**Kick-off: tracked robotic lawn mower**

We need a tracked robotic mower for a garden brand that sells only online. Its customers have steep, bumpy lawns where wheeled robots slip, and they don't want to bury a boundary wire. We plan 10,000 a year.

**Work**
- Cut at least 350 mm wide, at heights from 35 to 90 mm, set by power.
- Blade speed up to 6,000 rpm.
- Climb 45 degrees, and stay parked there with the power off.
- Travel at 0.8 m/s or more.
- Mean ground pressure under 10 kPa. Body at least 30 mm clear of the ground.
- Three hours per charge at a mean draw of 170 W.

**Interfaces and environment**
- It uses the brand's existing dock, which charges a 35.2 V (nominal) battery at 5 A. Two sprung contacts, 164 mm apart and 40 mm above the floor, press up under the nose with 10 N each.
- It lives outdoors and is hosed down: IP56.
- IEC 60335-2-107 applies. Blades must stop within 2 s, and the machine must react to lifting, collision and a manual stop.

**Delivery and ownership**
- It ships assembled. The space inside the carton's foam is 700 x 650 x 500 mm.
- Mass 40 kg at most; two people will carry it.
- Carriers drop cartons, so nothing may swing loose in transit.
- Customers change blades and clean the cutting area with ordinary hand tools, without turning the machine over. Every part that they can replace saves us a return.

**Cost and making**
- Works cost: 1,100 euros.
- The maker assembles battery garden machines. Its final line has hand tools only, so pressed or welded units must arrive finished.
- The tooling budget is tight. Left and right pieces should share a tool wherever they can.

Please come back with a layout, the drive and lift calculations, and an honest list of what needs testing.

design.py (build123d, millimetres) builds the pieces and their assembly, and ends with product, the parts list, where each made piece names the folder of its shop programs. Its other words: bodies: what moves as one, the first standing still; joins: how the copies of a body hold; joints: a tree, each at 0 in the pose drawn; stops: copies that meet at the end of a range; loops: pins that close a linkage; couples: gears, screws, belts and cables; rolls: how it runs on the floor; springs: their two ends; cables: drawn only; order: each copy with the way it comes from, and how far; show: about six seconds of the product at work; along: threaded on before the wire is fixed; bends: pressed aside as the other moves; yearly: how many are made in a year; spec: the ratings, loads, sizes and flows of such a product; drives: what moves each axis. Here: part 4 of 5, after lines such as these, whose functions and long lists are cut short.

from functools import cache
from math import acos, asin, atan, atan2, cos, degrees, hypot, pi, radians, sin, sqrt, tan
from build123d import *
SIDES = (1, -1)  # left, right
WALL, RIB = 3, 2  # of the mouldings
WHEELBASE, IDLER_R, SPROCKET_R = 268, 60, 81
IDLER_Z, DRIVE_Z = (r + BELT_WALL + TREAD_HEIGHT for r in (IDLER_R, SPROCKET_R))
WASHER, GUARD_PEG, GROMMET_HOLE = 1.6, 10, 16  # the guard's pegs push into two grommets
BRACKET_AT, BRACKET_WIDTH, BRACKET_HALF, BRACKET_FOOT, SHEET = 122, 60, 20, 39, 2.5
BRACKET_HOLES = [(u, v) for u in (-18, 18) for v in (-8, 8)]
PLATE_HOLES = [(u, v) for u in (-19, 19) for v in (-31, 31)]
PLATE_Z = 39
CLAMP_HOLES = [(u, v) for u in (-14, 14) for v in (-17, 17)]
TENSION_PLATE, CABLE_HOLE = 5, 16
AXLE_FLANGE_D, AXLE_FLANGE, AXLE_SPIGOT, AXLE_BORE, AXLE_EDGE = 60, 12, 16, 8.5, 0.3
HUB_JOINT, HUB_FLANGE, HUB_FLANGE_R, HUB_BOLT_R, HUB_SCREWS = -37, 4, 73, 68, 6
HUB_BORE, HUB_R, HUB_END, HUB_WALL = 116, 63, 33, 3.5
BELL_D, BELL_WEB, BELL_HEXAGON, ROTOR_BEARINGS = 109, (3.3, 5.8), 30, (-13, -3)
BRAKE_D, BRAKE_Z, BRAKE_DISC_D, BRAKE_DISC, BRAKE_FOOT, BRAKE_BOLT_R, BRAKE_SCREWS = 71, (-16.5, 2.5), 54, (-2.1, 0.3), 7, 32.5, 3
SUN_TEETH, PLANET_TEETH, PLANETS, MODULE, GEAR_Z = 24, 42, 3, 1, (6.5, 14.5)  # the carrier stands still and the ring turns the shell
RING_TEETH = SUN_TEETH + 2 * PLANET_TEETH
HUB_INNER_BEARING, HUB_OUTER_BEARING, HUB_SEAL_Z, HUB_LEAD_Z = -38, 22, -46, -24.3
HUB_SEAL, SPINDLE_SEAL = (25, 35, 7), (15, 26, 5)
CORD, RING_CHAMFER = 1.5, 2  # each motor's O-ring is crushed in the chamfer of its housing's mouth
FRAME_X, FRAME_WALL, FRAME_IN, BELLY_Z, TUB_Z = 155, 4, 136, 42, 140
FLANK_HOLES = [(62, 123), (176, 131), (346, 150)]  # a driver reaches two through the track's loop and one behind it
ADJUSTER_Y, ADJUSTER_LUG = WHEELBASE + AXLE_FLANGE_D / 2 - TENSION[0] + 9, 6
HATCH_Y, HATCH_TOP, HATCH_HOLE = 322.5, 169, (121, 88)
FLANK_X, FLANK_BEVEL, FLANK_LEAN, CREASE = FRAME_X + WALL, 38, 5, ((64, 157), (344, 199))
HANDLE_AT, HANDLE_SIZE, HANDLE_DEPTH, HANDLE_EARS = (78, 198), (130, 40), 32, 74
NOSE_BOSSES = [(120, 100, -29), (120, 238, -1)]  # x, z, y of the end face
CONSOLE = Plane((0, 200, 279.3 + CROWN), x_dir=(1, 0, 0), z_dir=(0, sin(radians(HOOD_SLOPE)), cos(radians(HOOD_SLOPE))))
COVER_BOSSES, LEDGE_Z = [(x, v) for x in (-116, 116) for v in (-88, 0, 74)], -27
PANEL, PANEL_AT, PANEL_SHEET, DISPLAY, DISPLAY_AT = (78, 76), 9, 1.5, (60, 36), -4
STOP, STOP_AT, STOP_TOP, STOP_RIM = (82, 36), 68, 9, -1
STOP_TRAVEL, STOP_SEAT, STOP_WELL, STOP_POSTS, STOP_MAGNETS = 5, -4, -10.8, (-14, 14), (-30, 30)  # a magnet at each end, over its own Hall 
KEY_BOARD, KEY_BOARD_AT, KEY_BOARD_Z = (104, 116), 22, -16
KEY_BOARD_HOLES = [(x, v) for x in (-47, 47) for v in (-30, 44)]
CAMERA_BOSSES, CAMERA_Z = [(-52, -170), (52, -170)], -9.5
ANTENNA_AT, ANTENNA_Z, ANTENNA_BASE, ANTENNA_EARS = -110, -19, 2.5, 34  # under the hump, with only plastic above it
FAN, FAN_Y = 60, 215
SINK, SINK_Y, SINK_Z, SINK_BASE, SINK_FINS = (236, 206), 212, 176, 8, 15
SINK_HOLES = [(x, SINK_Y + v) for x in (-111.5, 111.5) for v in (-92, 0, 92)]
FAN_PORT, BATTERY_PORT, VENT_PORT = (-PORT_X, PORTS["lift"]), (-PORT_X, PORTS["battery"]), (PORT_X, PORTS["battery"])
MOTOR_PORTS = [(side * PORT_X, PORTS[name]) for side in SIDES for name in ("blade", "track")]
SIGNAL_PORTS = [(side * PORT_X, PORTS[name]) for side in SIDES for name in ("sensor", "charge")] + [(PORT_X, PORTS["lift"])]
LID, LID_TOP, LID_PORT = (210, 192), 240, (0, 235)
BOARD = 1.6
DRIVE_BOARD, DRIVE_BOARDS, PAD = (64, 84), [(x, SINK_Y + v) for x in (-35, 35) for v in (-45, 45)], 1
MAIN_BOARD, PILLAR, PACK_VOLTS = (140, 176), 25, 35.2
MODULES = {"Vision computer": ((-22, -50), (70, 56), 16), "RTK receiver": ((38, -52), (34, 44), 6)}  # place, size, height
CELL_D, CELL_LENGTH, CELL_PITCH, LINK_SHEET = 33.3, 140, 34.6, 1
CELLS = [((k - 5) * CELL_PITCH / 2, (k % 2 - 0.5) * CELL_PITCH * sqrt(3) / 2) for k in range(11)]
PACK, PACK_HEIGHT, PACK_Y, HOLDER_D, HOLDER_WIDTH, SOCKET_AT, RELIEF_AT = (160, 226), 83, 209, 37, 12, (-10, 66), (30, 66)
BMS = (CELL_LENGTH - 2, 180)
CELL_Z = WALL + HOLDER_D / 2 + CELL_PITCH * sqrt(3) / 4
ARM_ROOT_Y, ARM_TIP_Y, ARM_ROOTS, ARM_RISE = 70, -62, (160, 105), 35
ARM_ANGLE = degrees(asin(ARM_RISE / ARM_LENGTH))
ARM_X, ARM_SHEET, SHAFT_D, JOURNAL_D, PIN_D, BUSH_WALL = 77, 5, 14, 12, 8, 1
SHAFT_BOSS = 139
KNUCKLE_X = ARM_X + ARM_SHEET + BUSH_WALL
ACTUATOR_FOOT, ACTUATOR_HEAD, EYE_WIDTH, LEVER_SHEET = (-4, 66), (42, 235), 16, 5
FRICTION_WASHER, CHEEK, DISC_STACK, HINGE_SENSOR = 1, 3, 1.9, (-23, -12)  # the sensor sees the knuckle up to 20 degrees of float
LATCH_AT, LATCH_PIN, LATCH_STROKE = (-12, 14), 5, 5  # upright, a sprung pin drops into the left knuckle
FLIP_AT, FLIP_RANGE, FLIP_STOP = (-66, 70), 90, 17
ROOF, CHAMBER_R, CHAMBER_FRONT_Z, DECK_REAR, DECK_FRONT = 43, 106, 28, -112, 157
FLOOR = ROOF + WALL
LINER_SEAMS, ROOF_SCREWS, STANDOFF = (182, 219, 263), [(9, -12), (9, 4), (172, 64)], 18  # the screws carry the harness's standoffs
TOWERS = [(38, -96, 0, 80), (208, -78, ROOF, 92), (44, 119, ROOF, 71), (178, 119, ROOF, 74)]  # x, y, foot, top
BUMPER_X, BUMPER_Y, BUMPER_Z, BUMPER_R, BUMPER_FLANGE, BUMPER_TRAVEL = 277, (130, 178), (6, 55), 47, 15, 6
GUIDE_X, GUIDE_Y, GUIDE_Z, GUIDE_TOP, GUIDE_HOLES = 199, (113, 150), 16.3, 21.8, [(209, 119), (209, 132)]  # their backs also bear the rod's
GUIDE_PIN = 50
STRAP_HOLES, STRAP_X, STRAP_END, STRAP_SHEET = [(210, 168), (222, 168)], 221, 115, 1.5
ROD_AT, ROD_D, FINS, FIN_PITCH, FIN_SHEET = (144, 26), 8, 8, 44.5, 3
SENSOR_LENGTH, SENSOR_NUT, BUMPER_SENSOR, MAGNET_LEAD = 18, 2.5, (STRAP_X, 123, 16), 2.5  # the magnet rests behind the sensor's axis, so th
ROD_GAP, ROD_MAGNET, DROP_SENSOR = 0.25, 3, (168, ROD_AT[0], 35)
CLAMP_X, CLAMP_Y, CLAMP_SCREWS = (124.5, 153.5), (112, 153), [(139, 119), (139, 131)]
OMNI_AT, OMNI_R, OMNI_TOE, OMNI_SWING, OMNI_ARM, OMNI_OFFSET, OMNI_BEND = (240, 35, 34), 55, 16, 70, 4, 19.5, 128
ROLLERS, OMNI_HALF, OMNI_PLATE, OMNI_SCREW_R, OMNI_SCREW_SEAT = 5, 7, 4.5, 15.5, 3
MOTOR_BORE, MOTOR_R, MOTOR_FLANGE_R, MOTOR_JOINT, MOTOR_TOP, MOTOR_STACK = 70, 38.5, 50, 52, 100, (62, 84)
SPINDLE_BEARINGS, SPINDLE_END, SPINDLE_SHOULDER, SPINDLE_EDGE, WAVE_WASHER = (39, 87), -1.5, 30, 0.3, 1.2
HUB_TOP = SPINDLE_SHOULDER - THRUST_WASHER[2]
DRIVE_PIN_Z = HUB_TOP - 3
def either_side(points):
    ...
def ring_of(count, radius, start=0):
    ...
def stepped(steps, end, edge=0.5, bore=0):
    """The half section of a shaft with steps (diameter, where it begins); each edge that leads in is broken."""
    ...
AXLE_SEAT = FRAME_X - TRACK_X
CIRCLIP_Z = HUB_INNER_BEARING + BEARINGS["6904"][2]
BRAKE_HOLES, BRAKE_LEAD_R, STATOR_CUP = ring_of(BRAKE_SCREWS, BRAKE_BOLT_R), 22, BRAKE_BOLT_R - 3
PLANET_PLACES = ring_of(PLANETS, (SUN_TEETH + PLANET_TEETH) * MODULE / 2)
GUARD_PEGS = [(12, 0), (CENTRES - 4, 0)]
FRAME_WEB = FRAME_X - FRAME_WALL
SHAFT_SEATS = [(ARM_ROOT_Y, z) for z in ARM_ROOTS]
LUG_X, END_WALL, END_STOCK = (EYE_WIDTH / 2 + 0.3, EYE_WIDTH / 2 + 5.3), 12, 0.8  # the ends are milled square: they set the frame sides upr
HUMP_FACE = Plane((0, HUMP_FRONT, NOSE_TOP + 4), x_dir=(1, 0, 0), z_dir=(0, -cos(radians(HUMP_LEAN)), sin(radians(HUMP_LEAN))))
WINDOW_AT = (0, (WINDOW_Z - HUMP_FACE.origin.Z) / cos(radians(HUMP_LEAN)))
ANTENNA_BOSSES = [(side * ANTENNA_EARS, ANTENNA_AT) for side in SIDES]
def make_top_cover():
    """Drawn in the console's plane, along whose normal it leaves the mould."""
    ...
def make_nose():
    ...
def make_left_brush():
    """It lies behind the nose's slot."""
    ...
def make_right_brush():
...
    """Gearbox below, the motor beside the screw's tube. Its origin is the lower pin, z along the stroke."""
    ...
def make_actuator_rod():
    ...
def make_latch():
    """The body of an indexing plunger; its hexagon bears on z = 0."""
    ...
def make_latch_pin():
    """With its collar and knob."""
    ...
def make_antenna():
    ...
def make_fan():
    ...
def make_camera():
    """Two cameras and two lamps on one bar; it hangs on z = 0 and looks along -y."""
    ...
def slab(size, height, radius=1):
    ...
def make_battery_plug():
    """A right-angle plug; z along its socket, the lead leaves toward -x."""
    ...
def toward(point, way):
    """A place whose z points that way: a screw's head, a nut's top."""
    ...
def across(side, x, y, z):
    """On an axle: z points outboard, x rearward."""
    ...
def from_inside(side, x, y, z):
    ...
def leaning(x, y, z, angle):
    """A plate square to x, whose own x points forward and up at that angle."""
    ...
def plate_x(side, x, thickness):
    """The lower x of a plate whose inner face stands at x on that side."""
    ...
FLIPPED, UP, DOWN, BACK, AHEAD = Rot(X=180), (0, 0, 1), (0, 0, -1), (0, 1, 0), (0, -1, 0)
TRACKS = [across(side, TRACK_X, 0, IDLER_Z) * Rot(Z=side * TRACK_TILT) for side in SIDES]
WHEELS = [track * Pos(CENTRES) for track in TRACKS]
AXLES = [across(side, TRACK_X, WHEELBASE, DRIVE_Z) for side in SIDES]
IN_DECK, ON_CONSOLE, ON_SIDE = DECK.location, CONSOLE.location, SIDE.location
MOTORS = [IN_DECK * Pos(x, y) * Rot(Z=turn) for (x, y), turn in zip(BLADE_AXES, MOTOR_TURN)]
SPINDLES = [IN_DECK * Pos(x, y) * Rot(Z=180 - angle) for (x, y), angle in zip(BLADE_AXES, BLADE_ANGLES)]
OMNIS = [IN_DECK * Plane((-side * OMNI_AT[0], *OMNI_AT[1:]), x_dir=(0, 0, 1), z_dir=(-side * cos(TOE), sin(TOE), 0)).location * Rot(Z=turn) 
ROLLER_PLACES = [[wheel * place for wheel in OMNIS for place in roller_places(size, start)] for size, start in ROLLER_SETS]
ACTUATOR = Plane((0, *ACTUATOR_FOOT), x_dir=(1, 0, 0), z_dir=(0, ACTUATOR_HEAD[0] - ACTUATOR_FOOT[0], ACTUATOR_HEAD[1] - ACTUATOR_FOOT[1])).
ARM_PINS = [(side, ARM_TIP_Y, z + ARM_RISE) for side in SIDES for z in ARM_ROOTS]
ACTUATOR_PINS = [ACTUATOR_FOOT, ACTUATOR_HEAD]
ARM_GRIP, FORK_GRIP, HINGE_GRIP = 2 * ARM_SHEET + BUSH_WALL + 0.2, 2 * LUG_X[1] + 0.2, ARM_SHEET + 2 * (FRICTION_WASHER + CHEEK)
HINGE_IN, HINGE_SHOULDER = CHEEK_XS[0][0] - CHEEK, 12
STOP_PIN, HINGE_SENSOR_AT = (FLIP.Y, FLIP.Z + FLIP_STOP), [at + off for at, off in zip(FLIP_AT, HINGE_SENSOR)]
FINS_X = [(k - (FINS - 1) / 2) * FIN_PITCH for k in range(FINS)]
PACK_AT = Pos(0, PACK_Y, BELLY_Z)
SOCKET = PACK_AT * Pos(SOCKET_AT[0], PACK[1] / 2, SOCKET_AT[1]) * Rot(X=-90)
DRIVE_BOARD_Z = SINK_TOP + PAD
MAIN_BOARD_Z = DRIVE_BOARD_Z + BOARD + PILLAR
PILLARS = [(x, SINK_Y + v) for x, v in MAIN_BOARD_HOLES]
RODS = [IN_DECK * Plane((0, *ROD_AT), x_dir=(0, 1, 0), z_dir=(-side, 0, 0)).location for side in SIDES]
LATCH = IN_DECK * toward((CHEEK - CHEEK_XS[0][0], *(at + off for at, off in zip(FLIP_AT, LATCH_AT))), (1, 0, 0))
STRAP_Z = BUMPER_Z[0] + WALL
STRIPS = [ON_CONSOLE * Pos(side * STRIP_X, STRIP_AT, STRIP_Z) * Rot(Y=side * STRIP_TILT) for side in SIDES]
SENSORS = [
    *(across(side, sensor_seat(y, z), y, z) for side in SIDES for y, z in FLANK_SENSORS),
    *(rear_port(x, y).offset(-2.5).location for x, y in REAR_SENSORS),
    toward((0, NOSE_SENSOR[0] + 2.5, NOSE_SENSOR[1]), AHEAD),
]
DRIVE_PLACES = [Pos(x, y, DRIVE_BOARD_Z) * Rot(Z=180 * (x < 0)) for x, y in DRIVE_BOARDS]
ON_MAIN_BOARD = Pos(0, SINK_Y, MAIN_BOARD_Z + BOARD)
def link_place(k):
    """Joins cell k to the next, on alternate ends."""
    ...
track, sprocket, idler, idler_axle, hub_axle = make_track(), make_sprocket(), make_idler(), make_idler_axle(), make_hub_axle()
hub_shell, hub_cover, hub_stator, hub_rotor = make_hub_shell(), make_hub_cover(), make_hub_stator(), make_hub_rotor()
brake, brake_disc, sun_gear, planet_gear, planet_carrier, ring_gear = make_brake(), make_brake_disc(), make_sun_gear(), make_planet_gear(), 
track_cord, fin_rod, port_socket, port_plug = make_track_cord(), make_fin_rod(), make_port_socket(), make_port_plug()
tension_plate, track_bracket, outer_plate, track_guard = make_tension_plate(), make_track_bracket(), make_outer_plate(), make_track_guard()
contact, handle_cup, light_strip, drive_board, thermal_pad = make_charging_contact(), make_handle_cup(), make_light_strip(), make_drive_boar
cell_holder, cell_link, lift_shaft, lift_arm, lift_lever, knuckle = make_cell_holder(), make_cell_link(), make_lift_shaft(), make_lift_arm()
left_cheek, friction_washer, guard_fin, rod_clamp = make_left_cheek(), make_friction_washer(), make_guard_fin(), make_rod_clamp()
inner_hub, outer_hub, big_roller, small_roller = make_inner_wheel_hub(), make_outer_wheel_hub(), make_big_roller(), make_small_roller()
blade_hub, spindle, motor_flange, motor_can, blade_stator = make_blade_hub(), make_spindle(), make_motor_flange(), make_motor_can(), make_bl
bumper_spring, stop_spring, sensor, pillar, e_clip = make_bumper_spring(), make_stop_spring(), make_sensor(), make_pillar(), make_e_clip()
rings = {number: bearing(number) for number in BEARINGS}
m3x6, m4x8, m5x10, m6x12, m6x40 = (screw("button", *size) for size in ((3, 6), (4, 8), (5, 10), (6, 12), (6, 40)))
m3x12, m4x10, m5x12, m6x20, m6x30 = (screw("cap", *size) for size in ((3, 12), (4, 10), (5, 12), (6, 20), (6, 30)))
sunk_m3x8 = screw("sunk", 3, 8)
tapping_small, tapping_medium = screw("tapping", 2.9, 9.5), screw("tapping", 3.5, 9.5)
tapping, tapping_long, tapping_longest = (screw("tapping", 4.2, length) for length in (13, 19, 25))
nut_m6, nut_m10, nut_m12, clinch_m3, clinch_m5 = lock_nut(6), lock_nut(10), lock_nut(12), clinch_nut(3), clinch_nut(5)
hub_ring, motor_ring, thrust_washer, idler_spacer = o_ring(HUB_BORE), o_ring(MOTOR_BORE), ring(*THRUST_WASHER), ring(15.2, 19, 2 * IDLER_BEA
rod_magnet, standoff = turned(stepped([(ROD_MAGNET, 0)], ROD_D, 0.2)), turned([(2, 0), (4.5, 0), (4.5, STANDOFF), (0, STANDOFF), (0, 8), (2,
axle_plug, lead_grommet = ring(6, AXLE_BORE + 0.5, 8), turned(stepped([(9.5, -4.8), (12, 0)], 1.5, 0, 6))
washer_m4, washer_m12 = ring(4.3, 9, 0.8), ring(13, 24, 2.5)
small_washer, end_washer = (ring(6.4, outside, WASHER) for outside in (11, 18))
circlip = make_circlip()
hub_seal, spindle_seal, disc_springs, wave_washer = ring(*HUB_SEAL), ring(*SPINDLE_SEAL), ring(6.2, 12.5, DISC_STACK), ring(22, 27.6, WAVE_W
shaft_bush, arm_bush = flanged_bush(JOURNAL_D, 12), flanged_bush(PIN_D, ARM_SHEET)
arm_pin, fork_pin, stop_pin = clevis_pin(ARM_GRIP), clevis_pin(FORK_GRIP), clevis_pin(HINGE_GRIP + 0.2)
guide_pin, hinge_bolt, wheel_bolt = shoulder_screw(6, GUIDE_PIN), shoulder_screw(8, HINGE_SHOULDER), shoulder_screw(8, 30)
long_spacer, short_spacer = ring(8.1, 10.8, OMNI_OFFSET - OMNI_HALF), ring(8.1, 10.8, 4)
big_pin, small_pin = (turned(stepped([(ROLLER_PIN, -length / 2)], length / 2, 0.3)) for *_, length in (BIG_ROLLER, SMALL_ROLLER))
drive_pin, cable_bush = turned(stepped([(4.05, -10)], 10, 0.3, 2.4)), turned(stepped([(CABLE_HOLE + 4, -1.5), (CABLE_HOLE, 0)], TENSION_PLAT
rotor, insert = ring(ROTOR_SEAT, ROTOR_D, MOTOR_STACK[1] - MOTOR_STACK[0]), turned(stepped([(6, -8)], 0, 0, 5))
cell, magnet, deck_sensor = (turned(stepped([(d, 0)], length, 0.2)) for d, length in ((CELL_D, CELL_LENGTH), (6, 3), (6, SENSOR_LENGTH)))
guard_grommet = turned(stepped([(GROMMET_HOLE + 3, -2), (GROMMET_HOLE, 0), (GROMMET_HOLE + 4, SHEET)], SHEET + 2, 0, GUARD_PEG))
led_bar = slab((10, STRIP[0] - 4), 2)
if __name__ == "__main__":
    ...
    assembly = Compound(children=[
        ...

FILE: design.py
        *[place * Pos(Z=z) * rings["6803"][1] for place in AXLES for z in ROTOR_BEARINGS],  # Rotor bearing outer ring
        *[place * sun_gear for place in AXLES],  # Sun gear
        *[place * Pos(*at) * planet_gear for place in AXLES for at in PLANET_PLACES],  # Planet gear
        *[place * planet_carrier for place in AXLES],  # Planet carrier
        *[place * Pos(Z=CIRCLIP_Z) * circlip for place in AXLES],  # Hub circlip
        *[place * Pos(Z=HUB_INNER_BEARING) * rings["6904"][0] for place in AXLES],  # Hub main bearing inner ring
        *[place * Pos(Z=HUB_INNER_BEARING) * rings["6904"][1] for place in AXLES],  # Hub main bearing outer ring
        *[place * Pos(Z=HUB_OUTER_BEARING) * rings["6902"][0] for place in AXLES],  # Hub end bearing inner ring
        *[place * Pos(Z=HUB_OUTER_BEARING) * rings["6902"][1] for place in AXLES],  # Hub end bearing outer ring
        *[place * Pos(Z=HUB_SEAL_Z) * hub_seal for place in WHEELS],  # Hub seal
        *[place * hub_cover for place in WHEELS],  # Hub cover
        *[place * Pos(Z=HUB_JOINT + 0.3 * CORD) * hub_ring for place in WHEELS],  # Hub O-ring
        *[place * hub_shell for place in WHEELS],  # Hub shell
        *[place * ring_gear for place in WHEELS],  # Ring gear
        *[place * sprocket for place in WHEELS],  # Sprocket
        *[place * Pos(u, v, HUB_JOINT - HUB_WALL) * FLIPPED * tapping_long for place in WHEELS for u, v in ring_of(HUB_SCREWS, HUB_BOLT_R)],  # Hub screw
        *[ON_SIDE * Pos(WHEELBASE, DRIVE_Z, plate_x(side, FRAME_WEB - TENSION_PLATE, TENSION_PLATE)) * tension_plate for side in SIDES],  # Tension plate
        *[across(side, FRAME_WEB - TENSION_PLATE, WHEELBASE, DRIVE_Z) * cable_bush for side in SIDES],  # Cable bush
        *[from_inside(side, FRAME_WEB - TENSION_PLATE, WHEELBASE + u, DRIVE_Z + v) * m6x20 for side in SIDES for u, v in CLAMP_HOLES],  # Tension clamp screw
        *[toward((side * (FRAME_X + AXLE_FLANGE / 2), ADJUSTER_Y + ADJUSTER_LUG, DRIVE_Z), BACK) * m6x40 for side in SIDES],  # Tension adjuster
        *[toward((side * (FRAME_X + AXLE_FLANGE / 2), ADJUSTER_Y - 0.1, DRIVE_Z), AHEAD) * nut_m6 for side in SIDES],  # Adjuster nut
        *[place * Pos(BRACKET_AT) * track_bracket for place in TRACKS],  # Track bracket
        *[place * Pos(BRACKET_AT + u, v, PLATE_Z - SHEET) * FLIPPED * clinch_m5 for place in TRACKS for u, v in PLATE_HOLES],  # Bracket clinch nut
        *[place * Pos(BRACKET_AT + u, v, AXLE_SEAT + SHEET) * m5x10 for place in TRACKS for u, v in BRACKET_HOLES],  # Bracket screw
        *[place * outer_plate for place in TRACKS],  # Outer plate
        *[place * Pos(BRACKET_AT + u, v, PLATE_Z + SHEET) * m5x10 for place in TRACKS for u, v in PLATE_HOLES],  # Outer plate screw
        *[place * Pos(*at, PLATE_Z) * guard_grommet for place in TRACKS for at in GUARD_PEGS],  # Guard grommet
        *[place * track_guard for place in TRACKS],  # Track guard

        ON_SIDE * make_left_flank(),  # Left flank-1
        ON_SIDE * make_right_flank(),  # Right flank-1
        *[across(side, FLANK_X, y, z) * m5x10 for side in SIDES for y, z in FLANK_HOLES],  # Flank screw
        *[Plane((0, *HANDLE_AT), x_dir=(0, side, 0), z_dir=(side, 0, 0)).location * handle_cup for side in SIDES],  # Handle cup
        *[from_inside(side, HANDLE_SEAT - WALL, y, z) * tapping for side in SIDES for y, z in HANDLE_SCREWS],  # Handle screw
        make_nose(),  # Nose-1
        make_left_brush(),  # Left slot brush-1
        make_right_brush(),  # Right slot brush-1
        *[toward((x, y + 3, z), BACK) * tapping for x, z, y in either_side(NOSE_BOSSES)],  # Nose screw
        ON_CONSOLE * make_top_cover(),  # Top cover-1
        *[ON_CONSOLE * Pos(x, v, LEDGE_Z - 3) * FLIPPED * tapping for x, v in COVER_BOSSES],  # Top cover screw
        make_rear_hatch(),  # Rear hatch-1
        *[toward((x, HATCH_SEAT, z), BACK) * m5x10 for x, z in either_side([HATCH_HOLE])],  # Hatch screw
        *[place * sensor for place in SENSORS],  # Ultrasonic sensor
        HUMP_FACE.location * Pos(*WINDOW_AT, -1) * make_camera_window(),  # Camera window-1
        ON_CONSOLE * Pos(0, CAMERA_BOSSES[0][1], CAMERA_Z) * make_camera(),  # Stereo camera-1
        *[ON_CONSOLE * Pos(x, v, CAMERA_Z - 2) * FLIPPED * tapping_small for x, v in CAMERA_BOSSES],  # Camera screw
        ON_CONSOLE * Pos(0, ANTENNA_AT, ANTENNA_Z) * make_antenna(),  # GNSS antenna-1
        *[ON_CONSOLE * Pos(x, v, ANTENNA_Z) * FLIPPED * tapping_small for x, v in ANTENNA_BOSSES],  # Antenna screw
        *[place * light_strip for place in STRIPS],  # Light strip
        *[place * Pos(Z=-3) * led_bar for place in STRIPS],  # LED bar
        ON_CONSOLE * Pos(Z=-PANEL_SHEET) * make_display_panel(),  # Display window-1
        ON_CONSOLE * Pos(0, DISPLAY_AT, KEY_BOARD_Z) * slab((DISPLAY[0] - 1, DISPLAY[1] - 1), -KEY_BOARD_Z - 2.5, 2),  # Display-1
        ON_CONSOLE * make_keypad(),  # Keypad-1
        ON_CONSOLE * Pos(0, KEY_BOARD_AT, KEY_BOARD_Z - BOARD) * make_key_board(),  # Key board-1
        *[ON_CONSOLE * Pos(x, v, KEY_BOARD_Z - BOARD) * FLIPPED * tapping_small for x, v in KEY_BOARD_HOLES],  # Key board screw
        ON_CONSOLE * Pos(0, STOP_AT) * make_stop_bar(),  # Stop button-1
        *[ON_CONSOLE * Pos(x, STOP_AT, MAGNET_BOSS + 0.3) * magnet for x in STOP_MAGNETS],  # Stop magnet
        *[ON_CONSOLE * Pos(x, STOP_AT, STOP_SEAT) * stop_spring for x in STOP_POSTS],  # Stop spring
        *[ON_CONSOLE * Pos(x, STOP_AT, STOP_FOOT) * FLIPPED * washer_m4 for x in STOP_POSTS],  # Stop washer
        *[ON_CONSOLE * Pos(x, STOP_AT, STOP_FOOT - 0.8) * FLIPPED * tapping_medium for x in STOP_POSTS],  # Stop screw

        make_tub(),  # Tub-1
        *[Pos(x, y, TUB_TOP) * m5x10 for x, y in TUB_SCREWS],  # Tub screw
        Pos(0, FAN_Y, TUB_TOP) * make_fan(),  # Fan-1
        *[Pos(x, y, TUB_TOP + 4) * tapping for x, y in FAN_SCREWS],  # Fan screw
        Pos(0, SINK_Y, SINK_Z) * make_heat_sink(),  # Heat sink-1
        *[Pos(x, y, SINK_TOP) * port_socket for x, y in MOTOR_PORTS],  # Motor socket
        *[Pos(x, y, SINK_TOP) * port_plug for x, y in MOTOR_PORTS],  # Motor plug
        *[Pos(x, y, SINK_TOP) * port_socket for x, y in SIGNAL_PORTS],  # Signal socket
        *[Pos(x, y, SINK_TOP) * port_plug for x, y in SIGNAL_PORTS],  # Signal plug
        Pos(*FAN_PORT, SINK_Z) * FLIPPED * gland(12, 3),  # Fan gland-1
        Pos(*BATTERY_PORT, SINK_Z) * FLIPPED * gland(20, 12),  # Battery gland-1
        Pos(*VENT_PORT, SINK_Z) * FLIPPED * turned(stepped([(16, -8), (20, 0)], 8)),  # Vent-1
        *[Pos(x, y, SINK_TOP) * thermal_pad for x, y in DRIVE_BOARDS],  # Thermal pad
        *[place * drive_board for place in DRIVE_PLACES],  # Drive board
        *[Pos(x, y, DRIVE_BOARD_Z + BOARD) * m3x6 for x, y in BOARD_SCREWS if (x, y) not in PILLARS],  # Drive board screw
        *[Pos(x, y, DRIVE_BOARD_Z + BOARD) * pillar for x, y in PILLARS],  # Pillar
        Pos(0, SINK_Y, MAIN_BOARD_Z) * make_main_board(),  # Main board-1
        *[Pos(x, y, MAIN_BOARD_Z + BOARD) * m3x6 for x, y in PILLARS],  # Main board screw
        ON_MAIN_BOARD * Pos(*MODULES["Vision computer"][0]) * slab(*MODULES["Vision computer"][1:]),  # Vision computer-1
        ON_MAIN_BOARD * Pos(*MODULES["RTK receiver"][0]) * slab(*MODULES["RTK receiver"][1:]),  # RTK receiver-1
        Pos(0, SINK_Y, SINK_TOP) * make_lid_gasket(),  # Lid gasket-1
        Pos(0, SINK_Y, LID_SEAT) * make_lid(),  # Electronics lid-1
        *[Pos(x, y, LID_SEAT + WALL) * tapping_longest for x, y in SINK_HOLES],  # Lid screw
        Pos(*LID_PORT, LID_TOP) * make_lid_grommet(),  # Lid grommet-1

        PACK_AT * make_battery_case(),  # Battery case-1
        PACK_AT * Pos(Z=PACK_HEIGHT) * make_battery_lid(),  # Battery lid-1
        *[PACK_AT * ON_SIDE * Pos(y, CELL_Z + z, -CELL_LENGTH / 2) * cell for y, z in CELLS],  # Cell
        *[PACK_AT * ON_SIDE * Pos(0, CELL_Z, plate_x(side, CELL_LENGTH / 2 - HOLDER_WIDTH - 1, HOLDER_WIDTH)) * cell_holder for side in SIDES],  # Cell holder
        *[link_place(k) * cell_link for k in range(len(CELLS) - 1)],  # Cell link
        PACK_AT * Pos(Z=CELL_Z + CELLS[1][1] + HOLDER_D / 2) * slab(BMS, 9),  # Battery management board-1
        SOCKET * turned([(0, -8), (7.95, -8), (7.95, 0), (11, 0), (11, 4), (8, 4), (8, 14), (0, 14)]),  # Battery socket-1
        SOCKET * make_battery_plug(),  # Battery plug-1
        SOCKET * Pos(RELIEF_AT[0] - SOCKET_AT[0]) * turned(stepped([(15.9, -5), (24, 0)], 6)),  # Battery relief vent-1

        *[across(side, SHAFT_BOSS, y, z) * shaft_bush for side in SIDES for y, z in SHAFT_SEATS],  # Shaft bush
        *[ON_SIDE * Pos(y, z) * lift_shaft for y, z in SHAFT_SEATS],  # Lift shaft
        *[leaning(plate_x(side, ARM_X, ARM_SHEET), y, z, ARM_ANGLE) * lift_arm for side in SIDES for y, z in SHAFT_SEATS],  # Lift arm
        *[leaning(plate_x(side, LUG_X[0], LEVER_SHEET), *SHAFT_SEATS[0], degrees(atan2(LEVER.Y, -LEVER.X))) * lift_lever for side in SIDES],  # Lift lever
        *[from_inside(side, ARM_X + ARM_SHEET, y, z) * arm_bush for side, y, z in ARM_PINS],  # Arm bush
        *[from_inside(side, KNUCKLE_X + ARM_SHEET, y, z) * arm_pin for side, y, z in ARM_PINS],  # Arm pin
        *[from_inside(side, KNUCKLE_X + ARM_SHEET - ARM_GRIP, y, z) * e_clip for side, y, z in ARM_PINS],  # Arm clip
        ACTUATOR * make_actuator_case(),  # Lift actuator-1
        ACTUATOR * make_actuator_rod(),  # Lift actuator rod-1
        *[from_inside(1, LUG_X[1], y, z) * fork_pin for y, z in ACTUATOR_PINS],  # Actuator pin
        *[from_inside(1, LUG_X[1] - FORK_GRIP, y, z) * e_clip for y, z in ACTUATOR_PINS],  # Actuator clip
        *[ON_SIDE * Pos(FLIP.Y, FLIP.Z, plate_x(side, KNUCKLE_X, ARM_SHEET)) * knuckle for side in SIDES],  # Knuckle
        *[across(side, x, FLIP.Y, FLIP.Z) * friction_washer for side in SIDES for x in (KNUCKLE_X - FRICTION_WASHER, KNUCKLE_X + ARM_SHEET)],  # Friction washer
        IN_DECK * ON_SIDE * Pos(*FLIP_AT, -CHEEK_XS[0][0]) * make_latch_cheek(),  # Latch cheek-1
        IN_DECK * ON_SIDE * Pos(*FLIP_AT, CHEEK_XS[1][0]) * make_right_cheek(),  # Right-hand cheek-1
        *[IN_DECK * ON_SIDE * Pos(*FLIP_AT, x) * left_cheek for x in (-CHEEK_XS[1][0], CHEEK_XS[0][0])],  # Left-hand cheek
        *[from_inside(side, HINGE_IN, FLIP.Y, FLIP.Z) * hinge_bolt for side in SIDES],  # Hinge bolt
        *[across(side, HINGE_IN + HINGE_GRIP, FLIP.Y, FLIP.Z) * disc_springs for side in SIDES],  # Hinge disc spring
        *[across(side, HINGE_IN + HINGE_GRIP + DISC_STACK, FLIP.Y, FLIP.Z) * nut_m6 for side in SIDES],  # Hinge nut
        *[across(side, HINGE_IN, *STOP_PIN) * stop_pin for side in SIDES],  # Hinge stop pin
        *[across(side, HINGE_IN + HINGE_GRIP + 0.2, *STOP_PIN) * e_clip for side in SIDES],  # Hinge stop clip
        *[IN_DECK * Pos(-x, y, ROOF) * FLIPPED * m5x10 for x, y in HINGE_SCREWS],  # Hinge screw
        *[IN_DECK * Pos(-x, y, FLOOR + CHEEK) * clinch_m5 for x, y in HINGE_SCREWS],  # Cheek clinch nut
        IN_DECK * toward((CHEEK_XS[0][0], *HINGE_SENSOR_AT), (-1, 0, 0)) * deck_sensor,  # Deck down sensor-1
        IN_DECK * toward((CHEEK_XS[0][0] - CHEEK, *HINGE_SENSOR_AT), (-1, 0, 0)) * make_sensor_nut(),  # Sensor lock nut-1
        LATCH * make_latch(),  # Deck latch-1
        LATCH * make_latch_pin(),  # Deck latch pin-1

        IN_DECK * make_deck_base(),  # Deck base-1
        IN_DECK * make_deck_cover(),  # Deck cover-1
        *[IN_DECK * Pos(x, y, top - WALL) * FLIPPED * tapping for x, y, _, top in either_side(TOWERS)],  # Deck cover screw
        *[IN_DECK * Pos(-x, y, tip) * deck_sensor for x, y, tip in either_side([BUMPER_SENSOR])],  # Bumper sensor
        *[IN_DECK * Pos(-x, y, tip) * deck_sensor for x, y, tip in either_side([DROP_SENSOR])],  # Wheel drop sensor
        *[IN_DECK * Pos(-x, y, FLOOR) * standoff for x, y in either_side(ROOF_SCREWS)],  # Harness standoff
        *[IN_DECK * Pos(-x, y, ROOF) * FLIPPED * m4x8 for x, y in either_side(ROOF_SCREWS)],  # Roof screw
        *[place * motor_flange for place in MOTORS],  # Blade motor flange
        *[place * motor_can for place in MOTORS],  # Blade motor can
        *[place * Pos(Z=MOTOR_JOINT + 0.3 * CORD) * motor_ring for place in MOTORS],  # Motor O-ring
        *[place * toward((MOTOR_R - 0.6, 0, LEAD_Z), (1, 0, 0)) * lead_grommet for place in MOTORS],  # Motor lead grommet
        *[place * blade_stator for place in MOTORS],  # Blade motor stator
        *[place * Pos(Z=SPINDLE_BEARINGS[0] - SPINDLE_SEAL[2] - 1) * spindle_seal for place in MOTORS],  # Spindle seal
        *[place * Pos(u, v, MOTOR_JOINT + EAR) * m4x10 for place in MOTORS for u, v in MOTOR_EARS],  # Motor can screw
        *[IN_DECK * Pos(x, y, MOTOR_JOINT) * insert for x, y in MOTOR_MOUNTS],  # Motor insert
        *[IN_DECK * Pos(x, y, MOTOR_JOINT + EAR) * m5x12 for x, y in MOTOR_MOUNTS],  # Motor screw
        *[place * Pos(Z=SPINDLE_BEARINGS[0]) * rings["6002"][0] for place in MOTORS],  # Spindle bearing inner ring
        *[place * Pos(Z=SPINDLE_BEARINGS[0]) * rings["6002"][1] for place in MOTORS],  # Spindle bearing outer ring
        *[place * Pos(Z=SPINDLE_BEARINGS[1]) * rings["6001"][0] for place in MOTORS],  # Top bearing inner ring
        *[place * Pos(Z=SPINDLE_BEARINGS[1]) * rings["6001"][1] for place in MOTORS],  # Top bearing outer ring
        *[place * Pos(Z=SPINDLE_TOP) * wave_washer for place in MOTORS],  # Wave washer
        *[place * spindle for place in SPINDLES],  # Blade spindle
        *[place * Pos(Z=MOTOR_STACK[0]) * rotor for place in SPINDLES],  # Blade motor rotor
        *[place * Pos(Z=DRIVE_PIN_Z) * Rot(X=90) * drive_pin for place in SPINDLES],  # Drive pin
        *[place * Pos(Z=HUB_TOP) * thrust_washer for place in SPINDLES],  # Thrust washer
        *[place * blade_hub for place in SPINDLES],  # Blade hub
        SPINDLES[0] * make_left_blade(),  # Left blade-1
        SPINDLES[1] * make_right_blade(),  # Right blade-1
        *[place * Pos(Z=BLADE_Z) * FLIPPED * nut_m10 for place in SPINDLES],  # Blade nut

        IN_DECK * make_bumper(),  # Bumper-1
        IN_DECK * Pos(-GUIDE_X, sum(GUIDE_Y) / 2, GUIDE_Z) * make_left_guide(),  # Left bumper guide-1
        IN_DECK * Pos(GUIDE_X, sum(GUIDE_Y) / 2, GUIDE_Z) * make_right_guide(),  # Right bumper guide-1
        *[IN_DECK * Pos(-x, y, GUIDE_TOP - GUIDE_FLANGE) * FLIPPED * tapping for x, y in either_side(GUIDE_HOLES)],  # Guide screw
        *[IN_DECK * toward((-side * GUIDE_X, GUIDE_Y[0], GUIDE_Z), AHEAD) * guide_pin for side in SIDES],  # Guide pin
        *[IN_DECK * toward((-side * GUIDE_X, BUMPER_BOSS, GUIDE_Z), AHEAD) * insert for side in SIDES],  # Bumper insert
        *[IN_DECK * toward((-side * GUIDE_X, GUIDE_Y[1], GUIDE_Z), BACK) * bumper_spring for side in SIDES],  # Bumper spring
        IN_DECK * Pos(Z=STRAP_Z) * make_left_strap(),  # Left bumper strap-1
        IN_DECK * Pos(Z=STRAP_Z) * make_right_strap(),  # Right bumper strap-1
        *[IN_DECK * Pos(-x, y, BUMPER_Z[0] - 0.1) * FLIPPED * sunk_m3x8 for x, y in either_side(STRAP_HOLES)],  # Strap screw
        *[IN_DECK * Pos(-x, y, STRAP_Z + STRAP_SHEET) * clinch_m3 for x, y in either_side(STRAP_HOLES)],  # Strap clinch nut
        *[IN_DECK * Pos(-side * STRAP_X, BUMPER_SENSOR[1] - MAGNET_LEAD, STRAP_Z + STRAP_SHEET) * magnet for side in SIDES],  # Bumper magnet

        *[place * fin_rod for place in RODS],  # Fin rod
        *[place * Pos(-ROD_D / 2, 0, DROP_SENSOR[0]) * Rot(Y=90) * rod_magnet for place in RODS],  # Rod magnet
        *[IN_DECK * ON_SIDE * Pos(*ROD_AT, x - FIN_SHEET / 2) * guard_fin for x in FINS_X],  # Guard fin
        IN_DECK * Plane((-OMNI_ROOT_X, *ROD_AT), x_dir=AHEAD, z_dir=(-1, 0, 0)).location * make_left_wheel_arm(),  # Left wheel arm-1
        IN_DECK * Plane((OMNI_ROOT_X, *ROD_AT), x_dir=AHEAD, z_dir=(-1, 0, 0)).location * make_right_wheel_arm(),  # Right wheel arm-1
        *[IN_DECK * Pos(-side * CLAMP_MID, *ROD_AT) * rod_clamp for side in SIDES],  # Rod clamp
        *[IN_DECK * Pos(-x, y, ROD_AT[1] - WALL) * FLIPPED * tapping for x, y in either_side(CLAMP_SCREWS)],  # Rod clamp screw
        *[place * Pos(Z=OMNI_OFFSET + OMNI_ARM) * wheel_bolt for place in OMNIS],  # Wheel bolt
        *[place * Pos(Z=OMNI_HALF) * long_spacer for place in OMNIS],  # Wheel standoff
        *[place * Pos(Z=-2) * short_spacer for place in OMNIS],  # Wheel spacer
        *[place * Pos(Z=-OMNI_HALF) * FLIPPED * small_washer for place in OMNIS],  # Wheel washer
        *[place * Pos(Z=-OMNI_HALF - WASHER) * FLIPPED * nut_m6 for place in OMNIS],  # Wheel nut
        *[place * Pos(Z=z) * rings["688"][0] for place in OMNIS for z in (2, -OMNI_HALF)],  # Wheel bearing inner ring
        *[place * Pos(Z=z) * rings["688"][1] for place in OMNIS for z in (2, -OMNI_HALF)],  # Wheel bearing outer ring
        *[place * outer_hub for place in OMNIS],  # Outer wheel hub
        *[place * FLIPPED * inner_hub for place in OMNIS],  # Inner wheel hub
        *[place * Pos(u, v, -OMNI_SCREW_SEAT) * FLIPPED * tapping_small for place in OMNIS for u, v in OMNI_SCREWS],  # Wheel screw
        *[place * big_roller for place in ROLLER_PLACES[0]],  # Big roller

        *[place * big_pin for place in ROLLER_PLACES[0]],  # Big roller pin
        *[place * small_roller for place in ROLLER_PLACES[1]],  # Small roller
        *[place * small_pin for place in ROLLER_PLACES[1]],  # Small roller pin
    ])


# ---------------------------------------------------------------- product
def copies(name, count):
    return [f"{name}-{k + 1}" for k in range(count)]


def of(hand, *names):
    """The copies on one side (0 left, 1 right) of pieces given as a name, or as (name, copies a side)."""
    counted = [(name, 1) if isinstance(name, str) else name for name in names]
    return [f"{name}-{hand * count + k + 1}" for name, count in counted for k in range(count)]


def ones(*names):
    return [f"{name}-1" for name in names]


def xyz(place, *point):
    return tuple((place * Pos(*point or (0, 0, 0))).position)


def way_of(place, *way):
    return tuple(Vector(xyz(place, *way)) - place.position)


def put(names, way, travel=40):
    return {"put": [names] if isinstance(names, str) else names, "from": way, "travel": travel}


def first(name):
    return {"put": [name]}


def group(name, *steps):
    return {"group": name, "steps": list(steps)}


def made(material, finish, **more):
    return {"material": material, "finish": finish, **more}


def bought(name, finish=None, grams=None, material=None, **more):
    return {"bought": name, **{key: value for key, value in (("finish", finish), ("grams", grams), ("material", material)) if value}, **more}


def thread(male, d, pitch, start, end):
    return {"male": male, "d": d, "pitch": pitch, "from": (0, 0, start), "to": (0, 0, end)}


HANDS = ("left", "right")
BLACK, DARK, SILVER, ZINC, COATED = "#1b1b1d plastic", "#45484e plastic", "#a6a9ad paint", "zinc steel", "#1d1d1f paint"
A380, S355, NYLON, STAINLESS = "aluminium A380", "structural steel S355", "PA6-GF30", "stainless steel 304"
ADJUSTER_THREAD = {"male": False, "d": 6, "pitch": 1, "from": (AXLE_FLANGE_D / 2, 0, AXLE_SEAT + AXLE_FLANGE / 2), "to": (AXLE_BORE / 2 + 1, 0, AXLE_SEAT + AXLE_FLANGE / 2)}
MADE = {
    "Left frame side": made(A380, COATED), "Right frame side": made(A380, COATED), "Front member": made(A380, COATED),
    "Belly plate": made("steel DC01", "#33363b paint"), "Contact carrier": made("ASA", BLACK), "Charging contact": made("brass C260", "nickel"),
    "Track": made("rubber NR", "#1e1f22 rubber"), "Idler": made("PBT-GF30", BLACK), "Sprocket": made(NYLON, BLACK),
    "Idler axle": made("alloy steel 42CrMo4", ZINC), "Hub axle": made("steel C45", ZINC, threads=[ADJUSTER_THREAD]),
    "Hub cover": made(A380, "aluminium"), "Hub shell": made(A380, "aluminium"),
    "Tension plate": made(S355, ZINC), "Track bracket": made("steel DC01", ZINC), "Outer plate": made("steel DC01", ZINC), "Track guard": made("PP", "#73767d plastic"),
    "Left flank": made("PC-ABS", SILVER), "Right flank": made("PC-ABS", SILVER), "Handle cup": made(NYLON, BLACK),
    "Nose": made("ASA", DARK), "Top cover": made("ASA", DARK), "Rear hatch": made("ASA", BLACK),
    "Camera window": made("PC", "clear"), "Display window": made("PC", "clear"), "Light strip": made("PC", "#dfe8f5 plastic"),
    "Keypad": made("silicone", "#26272a rubber"), "Stop button": made("ASA", "#e0283c plastic"), "Stop spring": made(STAINLESS, "stainless steel"),
    "Key board": made("FR4", "green"), "Drive board": made("FR4", "green"), "Main board": made("FR4", "green"),
    "Tub": made("PP-GF30", BLACK), "Heat sink": made("aluminium 6063-T6", "aluminium"), "Thermal pad": made("silicone", "#7fa3c8 rubber"),
    "Lid gasket": made("foam", "black rubber"), "Electronics lid": made("PC-ABS V0", BLACK),
    "Battery case": made("PC-ABS V0", "#2b2d31 plastic"), "Battery lid": made("PC-ABS V0", "#2b2d31 plastic"), "Cell holder": made("PC-ABS V0", BLACK), "Cell link": made("aluminium 1050-H14", "aluminium"),
    "Lift shaft": made(S355, ZINC), "Lift arm": made(S355, ZINC), "Lift lever": made(S355, ZINC), "Knuckle": made(S355, "black zinc flake"),
    "Right-hand cheek": made("mild steel S235", COATED), "Left-hand cheek": made("mild steel S235", COATED), "Latch cheek": made("mild steel S235", COATED),
    "Deck base": made("PP-GF30", BLACK), "Deck cover": made("ASA", "#222326 plastic"), "Bumper": made("ASA", "#222326 plastic"),
    "Blade motor flange": made(A380, "aluminium"), "Blade motor can": made(A380, "aluminium"), "Blade spindle": made("steel C45", ZINC), "Blade hub": made(A380, "#bdbab4 paint"),
    "Left blade": made("steel C45", "bright steel"), "Right blade": made("steel C45", "bright steel"),
    "Left bumper guide": made("aluminium 6063-T6", COATED), "Right bumper guide": made("aluminium 6063-T6", COATED), "Bumper spring": made(STAINLESS, "stainless steel"),
    "Left bumper strap": made("steel DC01", COATED), "Right bumper strap": made("steel DC01", COATED),
    "Fin rod": made(STAINLESS, "stainless steel"), "Guard fin": made(STAINLESS, "stainless steel"),
    "Left wheel arm": made(STAINLESS, COATED), "Right wheel arm": made(STAINLESS, COATED), "Rod clamp": made("PA6", BLACK),
    "Outer wheel hub": made(NYLON, BLACK), "Inner wheel hub": made(NYLON, BLACK), "Big roller": made("rubber EPDM", "#2a2b2e rubber"), "Small roller": made("rubber EPDM", "#2a2b2e rubber"),
}
STANDARD = {
    "ISO7380 M5x10": ("Belly screw", "Carrier screw", "Bracket screw", "Outer plate screw", "Flank screw", "Hatch screw", "Tub screw", "Hinge screw"),
    "ISO7380 M3x6": ("Drive board screw", "Main board screw"), "ISO7380 M4x8": ("Roof screw",), "ISO7380 M6x12": ("Idler end screw",), "ISO7380 M6x40": ("Tension adjuster",),
    "ISO4762 M3x12": ("Brake screw",), "ISO4762 M4x10": ("Motor can screw",), "ISO4762 M5x12": ("Motor screw",), "ISO4762 M6x20": ("Tension clamp screw",), "ISO4762 M6x30": ("Member screw",),
    "ISO10642 M3x8": ("Strap screw",),
    "TAPPING 2.9x9.5": ("Camera screw", "Antenna screw", "Key board screw", "Wheel screw"), "TAPPING 3.5x9.5": ("Stop screw",),
    "TAPPING 4.2x13": ("Handle screw", "Nose screw", "Top cover screw", "Fan screw", "Deck cover screw", "Guide screw", "Rod clamp screw"),
    "TAPPING 4.2x19": ("Hub screw",), "TAPPING 4.2x25": ("Lid screw",),
    "ISO7040 M6": ("Hinge nut", "Wheel nut", "Adjuster nut"), "ISO7040 M12": ("Idler nut",),
    "ISO7089 M4": ("Stop washer",), "ISO7089 M12": ("Idler washer",),
    "DIN6799 7": ("Arm clip", "Actuator clip", "Hinge stop clip"), "INSERT M5x8": ("Bumper insert", "Motor insert"), "MAGNET 6x3": ("Stop magnet", "Bumper magnet"), "MAGNET 3x8": ("Rod magnet",),
    "CLINCH M3": ("Strap clinch nut",), "CLINCH M5": ("Bracket clinch nut", "Cheek clinch nut"), "ORING 116x1.5": ("Hub O-ring",), "ORING 70x1.5": ("Motor O-ring",),
}
SEALED_BEARINGS = {  # size, grams
    "Hub main bearing": ("6904", 36), "Hub end bearing": ("6902", 17), "Rotor bearing": ("6803", 8), "Idler bearing": ("6002", 30), "Spindle bearing": ("6002", 30), "Top bearing": ("6001", 21), "Wheel bearing": ("688", 4),
}
HUB_MOTOR = "frameless BLDC outer-rotor motor 100 x 15, 36 V, 3 N m rated 9 N m peak, 0.53 N m/A, with Hall encoder"
TRACK_BRAKE = "spring-applied brake 71 x 19, 24 V 8 W, 3.2 N m"
HUB_GEARS = f"planetary gear set, module {MODULE}, {SUN_TEETH}/{PLANET_TEETH}/{RING_TEETH} teeth, 40 N m"
BLADE_MOTOR = "frameless BLDC motor 70 x 22, 36 V, 150 W rated at 3000 rpm, 600 W peak at 6000, with Hall encoder"
LIFT_ACTUATOR = "linear actuator 24 V 1200 N, 30 mm stroke, self-locking screw, with potentiometer and limit switches"
DECK_LATCH = "spring-loaded indexing plunger M8x0.75, pin 5"
PORT_POLES = {"Motor": "3 x 20 A + 8 x 2 A", "Signal": "6 x 6 A"}
STEEL, RUBBER = "stainless steel", "rubber NBR"
BRAKE_THREADS = [{"male": False, "d": 3, "pitch": 0.5, "from": (u, v, BRAKE_Z[0]), "to": (u, v, BRAKE_Z[0] - 8)} for u, v in BRAKE_HOLES]
UNITS = {
    **{f"{name} {part} ring": bought(f"ball bearing {size}-2RS", "steel", round(share * grams, 1)) for name, (size, grams) in SEALED_BEARINGS.items() for part, share in (("inner", 0.3), ("outer", 0.7))},
    "Hub motor stator": bought(HUB_MOTOR, "copper", 600, threads=BRAKE_THREADS), "Hub motor rotor": bought(HUB_MOTOR, "steel", 430),
    "Track brake": bought(TRACK_BRAKE, ZINC, 360), "Brake disc": bought(TRACK_BRAKE, "#5a4632 plastic", 30),
    **{name: bought(HUB_GEARS, "steel", grams) for name, grams in (("Sun gear", 20), ("Planet gear", 80), ("Ring gear", 105), ("Planet carrier", 110))},
    "Track cord": bought("endless aramid cord ply 96 x 1, rubberised", "#1e1f22 rubber", 115, "fabric"),
    "Blade motor stator": bought(BLADE_MOTOR, "copper", 390), "Blade motor rotor": bought(BLADE_MOTOR, "steel", 190),
    "Lift actuator": bought(LIFT_ACTUATOR, "#aab4ba paint", 720), "Lift actuator rod": bought(LIFT_ACTUATOR, STEEL, 90),
    "Deck latch": bought(DECK_LATCH, STEEL, 6, threads=[thread(True, 8, 0.75, 0, -CHEEK)]), "Deck latch pin": bought(DECK_LATCH, BLACK, 7),
    "Hub seal": bought("shaft seal 25x35x7", "black rubber", 6, RUBBER), "Spindle seal": bought("shaft seal 15x26x5", "black rubber", 3, RUBBER),
    "Thrust washer": bought("hardened thrust washer WS 81101, 12x26x2.75", "steel", 9), "Wave washer": bought("wave washer for a 28 mm bearing, 2.5 high when free", "blackened steel", 0.5),
    "Idler spacer": bought("spacer tube 15.2x19x34", ZINC, 27), "Harness standoff": bought("cable tie standoff M4 x 18", BLACK, 1.3, "PA6", threads=[thread(False, 4, 0.7, 0, 8)]),
    **{f"{hand} slot brush": bought("twin strip brush 25 x 180, nylon bristles", "#141416 rubber", 6, "felt") for hand in ("Left", "Right")},
    "Hub circlip": bought("circlip DIN 471 20x1.2", "blackened steel", 2, flexible=True),
    "Idler end washer": bought("large washer ISO 7093 M6", STEEL, 3), "Guard grommet": bought("rubber grommet 10x16x2.5", "black rubber", 1.5, "rubber EPDM"),
    "Shaft bush": bought("flanged plain bush 12x14x12", "#d9c27a plastic", 1, "acetal (POM)"), "Arm bush": bought("flanged plain bush 8x10x5", "#d9c27a plastic", 0.4, "acetal (POM)"),
    "Arm pin": bought("grooved clevis pin 8x11", STEEL, 8), "Actuator pin": bought("hardened grooved clevis pin 8x27", ZINC, 14), "Hinge stop pin": bought("grooved clevis pin 8x13", STEEL, 9),
    "Hinge bolt": bought("shoulder screw ISO 7379 8x12 M6", STEEL, 14, threads=[thread(True, 6, 1, -HINGE_SHOULDER, -HINGE_SHOULDER - 11)]),
    "Wheel bolt": bought("shoulder screw ISO 7379 8x30 M6", STEEL, 20, threads=[thread(True, 6, 1, -30, -41)]),
    "Guide pin": bought("shoulder screw ISO 7379 6x50 M5", STEEL, 15, threads=[thread(True, 5, 0.8, -GUIDE_PIN, -GUIDE_PIN - 9.5)]),
    "Hinge disc spring": bought("stack of three disc springs DIN 2093 B12.5, set to 255 N", STEEL, 1), "Friction washer": bought("friction washer 8x24x1", "#5a4632 plastic", 1),
    "Wheel standoff": bought("spacer tube 8x11x12.5", STEEL, 4), "Wheel spacer": bought("spacer tube 8x11x4", STEEL, 1), "Wheel washer": bought("small washer ISO 7092 M6", STEEL, 0.8),
    "Big roller pin": bought("stainless dowel pin 3x30", STEEL, 1.7), "Small roller pin": bought("stainless dowel pin 3x20", STEEL, 1.1), "Drive pin": bought("slotted spring pin ISO 8752 4x20", STEEL, 1.3),
    "Pillar": bought("hexagon pillar M3x25, male and female", "brass", 5, threads=[thread(True, 3, 0.5, 0, -6), thread(False, 3, 0.5, PILLAR, PILLAR - 9)]),
    **{f"{name} gland": bought(f"cable gland M{size}x1.5 IP68 with its sealing washer, for {lead} mm", BLACK, grams, threads=[thread(True, size, 1.5, 0, -SINK_BASE)]) for name, size, lead, grams in (("Fan", 12, 3, 4), ("Battery", 20, 12, 11))},
    **{f"{name} socket": bought(f"keyed panel socket M16x1.5 IP68 with pigtails, {poles}", "nickel", 22, threads=[thread(True, 16, 1.5, 0, -SINK_BASE)]) for name, poles in PORT_POLES.items()},
    **{f"{name} plug": bought(f"keyed push-pull plug 14 mm IP68, {poles}", BLACK, 12) for name, poles in PORT_POLES.items()},
    "Axle lead seal": bought("rubber sealing sleeve 6x9x8", "black rubber", 0.4, "rubber EPDM"), "Motor lead grommet": bought("rubber sealing grommet 6x9.5x5", "black rubber", 0.4, "rubber EPDM"),
    "Vent": bought("membrane vent plug M16x1.5", BLACK, 3, threads=[thread(True, 16, 1.5, 0, -8)]), "Lid grommet": bought("split multi-lead sealing grommet 22", "black rubber", 3, "rubber EPDM"),
    "Cable bush": bought("split rubber cable bush 7x16x5", "black rubber", 1.4, "rubber EPDM"),
    "Fan": bought("fan 60x15 24 V 2 W IP68", BLACK, 45), "Ultrasonic sensor": bought("sealed ultrasonic ranging module 14 mm 5 V, with driver and one-wire echo output", "#141416 plastic", 8),
    "Bumper sensor": bought("sealed Hall switch M6x18 5 V", "nickel", 3, threads=[thread(True, 6, -0.75, SENSOR_LENGTH, 0)]),
    "Wheel drop sensor": bought("sealed linear Hall sensor M6x18 5 V", "nickel", 3, threads=[thread(True, 6, -0.75, SENSOR_LENGTH, 0)]),
    "Deck down sensor": bought("sealed inductive proximity switch M6x18 10-30 V PNP, 2 mm", "nickel", 3, threads=[thread(True, 6, 0.75, SENSOR_LENGTH, 0)]),
    "Sensor lock nut": bought("thin lock nut M6x0.75", "nickel", 0.5, threads=[thread(False, 6, 0.75, 0, SENSOR_NUT)]),
    "Stereo camera": bought("stereo camera module with two lamps 5 V 3 W", "#101012 plastic", 55),
    "LED bar": bought("sealed LED bar 5 V 0.5 W", "white plastic", 3), "Display": bought("LCD module 2.4 inch 3.3 V", "#39454d plastic", 28),
    "GNSS antenna": bought("dual-band GNSS antenna 76 mm", "white plastic", 85), "RTK receiver": bought("RTK GNSS receiver module 5 V 1 W", "steel", 14),
    "Vision computer": bought("vision computer module with heat sink, Wi-Fi and 4G, 5 V 8 W", "#202226 paint", 110),
    "Cell": bought("LiFePO4 battery cell 33140, 3.2 V 15 Ah", "#2f6fc0 paint", 275, "aluminium 3003-H14"), "Battery management board": bought("BMS 11S 60 A, protection with thermistor, CAN, main switch with precharge and key input", "#1d6b3a plastic", 190),
    "Battery socket": bought("sealed power socket 50 A with 4 signal pins", BLACK, 20), "Battery plug": bought("sealed right-angle power plug 50 A with 4 signal pins", "#2fc4d6 plastic", 45),
    "Battery relief vent": bought("membrane vent 16 mm with a burst disc, opens at 0.2 bar", BLACK, 4),
}

X, INWARD = (1, 0, 0), [(-side, 0, 0) for side in SIDES]
OUTWARD = [(side, 0, 0) for side in SIDES]
DECK_UP, DECK_DOWN, DECK_AHEAD, DECK_BACK = BACK, AHEAD, UP, DOWN  # as the deck stands
CONSOLE_UP, CONSOLE_DOWN = tuple(CONSOLE.z_dir), tuple(-CONSOLE.z_dir)
FRAMES, FLANKS = ones("Left frame side", "Right frame side"), ones("Left flank", "Right flank")
BLADES, WHEEL_ARMS = ones("Left blade", "Right blade"), ones("Left wheel arm", "Right wheel arm")
GUIDES, STRAPS = ones("Left bumper guide", "Right bumper guide"), ones("Left bumper strap", "Right bumper strap")
CHEEKS = [["Latch cheek-1", "Left-hand cheek-1"], ["Left-hand cheek-2", "Right-hand cheek-1"]]  # inner, outer
SENSOR_COPIES, CELL_COPIES = copies("Ultrasonic sensor", len(SENSORS)), copies("Cell", len(CELLS))
PORT_SOCKETS, PORT_PLUGS = (copies(f"Motor {part}", len(MOTOR_PORTS)) + copies(f"Signal {part}", len(SIGNAL_PORTS)) for part in ("socket", "plug"))
BRUSHES, LATCH_PARTS, MOUNTS = ones("Left slot brush", "Right slot brush"), ones("Deck latch", "Deck latch pin"), len(MOTOR_MOUNTS)
LOWEST_LEVER = LEVER.rotate(Axis.Z, 2 * ARM_ANGLE)
STROKE = ACTUATOR_SPAN - hypot(ARM_ROOT_Y + LOWEST_LEVER.X - ACTUATOR_FOOT[0], ARM_ROOTS[0] + LOWEST_LEVER.Y - ACTUATOR_FOOT[1])


def hinge(name, on, moves, at, axis=X, **more):
    return {"name": name, "type": "hinge", "on": on, "moves": moves, "at": at, "axis": axis, **more}


def slide(name, on, moves, at, axis, span, **more):
    return {"name": name, "type": "slide", "on": on, "moves": moves, "at": at, "axis": axis, "range": span, **more}


bodies = {
    "frame": FRAMES,
    "upper arms": ["Lift shaft-1", "Lift arm-1", "Lift arm-3", "Arm bush-1", "Arm bush-3", *copies("Lift lever", 2), "Actuator pin-2", "Actuator clip-2"],
    "lower arms": ["Lift shaft-2", "Lift arm-2", "Lift arm-4", "Arm bush-2", "Arm bush-4"],
    "actuator": ["Lift actuator-1"],
    "ram": ["Lift actuator rod-1"],
    "knuckles": [*copies("Knuckle", 2), *copies("Arm pin", 4), *copies("Arm clip", 4)],
    "deck": [*ones("Deck base", "Deck cover", "Deck down sensor", "Sensor lock nut", "Deck latch"), *copies("Deck cover screw", 2 * len(TOWERS)), *GUIDES],
    "latch pin": ["Deck latch pin-1"],
    "bumper": ["Bumper-1", *STRAPS, *copies("Strap screw", 4), *copies("Strap clinch nut", 4), *copies("Guide pin", 2), *copies("Bumper insert", 2), *copies("Bumper magnet", 2)],
    "stop button": ["Stop button-1", *copies("Stop magnet", 2), *copies("Stop washer", 2), *copies("Stop screw", 2)],
}
joints = [
    hinge("actuator tilt", "frame", "actuator", (0, *ACTUATOR_FOOT), range=[-1, 11.5]),
    slide("deck height", "actuator", "ram", xyz(ACTUATOR, 0, 0, ACTUATOR_TUBE), way_of(ACTUATOR, *UP), [-round(STROKE, 1), 0]),
    hinge("upper arms", "frame", "upper arms", (0, *SHAFT_SEATS[0])),
    hinge("lower arms", "frame", "lower arms", (0, *SHAFT_SEATS[1])),
    hinge("knuckles", "upper arms", "knuckles", (0, *ARM_PINS[0][1:])),
    hinge("deck flip", "knuckles", "deck", tuple(FLIP), range=[0, FLIP_RANGE], after={"deck latch": LATCH_STROKE}, holds_by=["Friction washer-1", "Knuckle-1"]),
    slide("deck latch", "deck", "latch pin", xyz(LATCH), way_of(LATCH, *UP), [0, LATCH_STROKE], holds_by=LATCH_PARTS),
    slide("bumper", "deck", "bumper", xyz(IN_DECK, 0, GUIDE_Y[1], GUIDE_Z), DECK_BACK, [0, BUMPER_TRAVEL]),
    slide("stop button", "frame", "stop button", xyz(ON_CONSOLE, 0, STOP_AT, 0), CONSOLE_DOWN, [0, STOP_TRAVEL]),
]
stops = [
    {"joint": "deck flip", "at": 0, "between": ["Hinge stop pin-1", "Knuckle-1"]},
    {"joint": "deck flip", "at": FLIP_RANGE, "between": ["Hinge stop pin-1", "Knuckle-1"]},
    {"joint": "bumper", "at": 0, "between": ["Guide pin-1", GUIDES[0]]},
    {"joint": "bumper", "at": BUMPER_TRAVEL, "between": ["Bumper-1", "Deck cover-1"]},
    *({"joint": "deck latch", "at": end, "between": LATCH_PARTS} for end in (0, LATCH_STROKE)),
    {"joint": "stop button", "at": 0, "between": ["Stop washer-1", "Top cover-1"]},
    {"joint": "stop button", "at": STOP_TRAVEL, "between": ["Stop button-1", "Top cover-1"]},
]
joins = [
    *([arm, f"Lift shaft-{k % 2 + 1}", "weld"] for k, arm in enumerate(copies("Lift arm", 4))),
    *([lever, "Lift shaft-1", "weld"] for lever in copies("Lift lever", 2)),
    *([bush, arm, "press"] for bush, arm in zip(copies("Arm bush", 4), copies("Lift arm", 4))),
    *([brush, "Nose-1", "glue"] for brush in BRUSHES),
    *([insert, "Deck base-1", "press"] for insert in copies("Motor insert", MOUNTS)),  # they are knurled, and are melted in
    *([sensor, holder, "glue"] for sensor, holder in zip(SENSOR_COPIES, [FLANKS[0]] * 4 + [FLANKS[1]] * 4 + ["Top cover-1"] * 4 + ["Nose-1"])),
    *([piece, "Top cover-1", "glue"] for piece in ones("Camera window", "Display window") + copies("Light strip", 2)),
    *([cell, holder, "glue"] for cell in CELL_COPIES for holder in copies("Cell holder", 2)),
    *([f"Cell link-{k + 1}", cell, "weld"] for k in range(len(CELLS) - 1) for cell in CELL_COPIES[k:k + 2]),
    *([holder, piece, "glue"] for holder in copies("Cell holder", 2) for piece in ones("Battery case", "Battery management board")),
    ["Battery lid-1", "Battery case-1", "weld"], *([piece, "Battery case-1", "glue"] for piece in ones("Battery socket", "Battery relief vent")),  # the pack is changed as a whole
    *([plug, socket, "press"] for plug, socket in zip(["Battery plug-1", *PORT_PLUGS], ["Battery socket-1", *PORT_SOCKETS])),  # keyed plugs that latch and come off by hand
    *([magnet, "Stop button-1", "glue"] for magnet in copies("Stop magnet", 2)), ["Display-1", "Key board-1", "solder"],
    ["Vision computer-1", "Main board-1", "solder"], ["RTK receiver-1", "Main board-1", "solder"],
    ["Lid grommet-1", "Electronics lid-1", "snap"],
]
couples, drives, springs, units = [], [], [], []
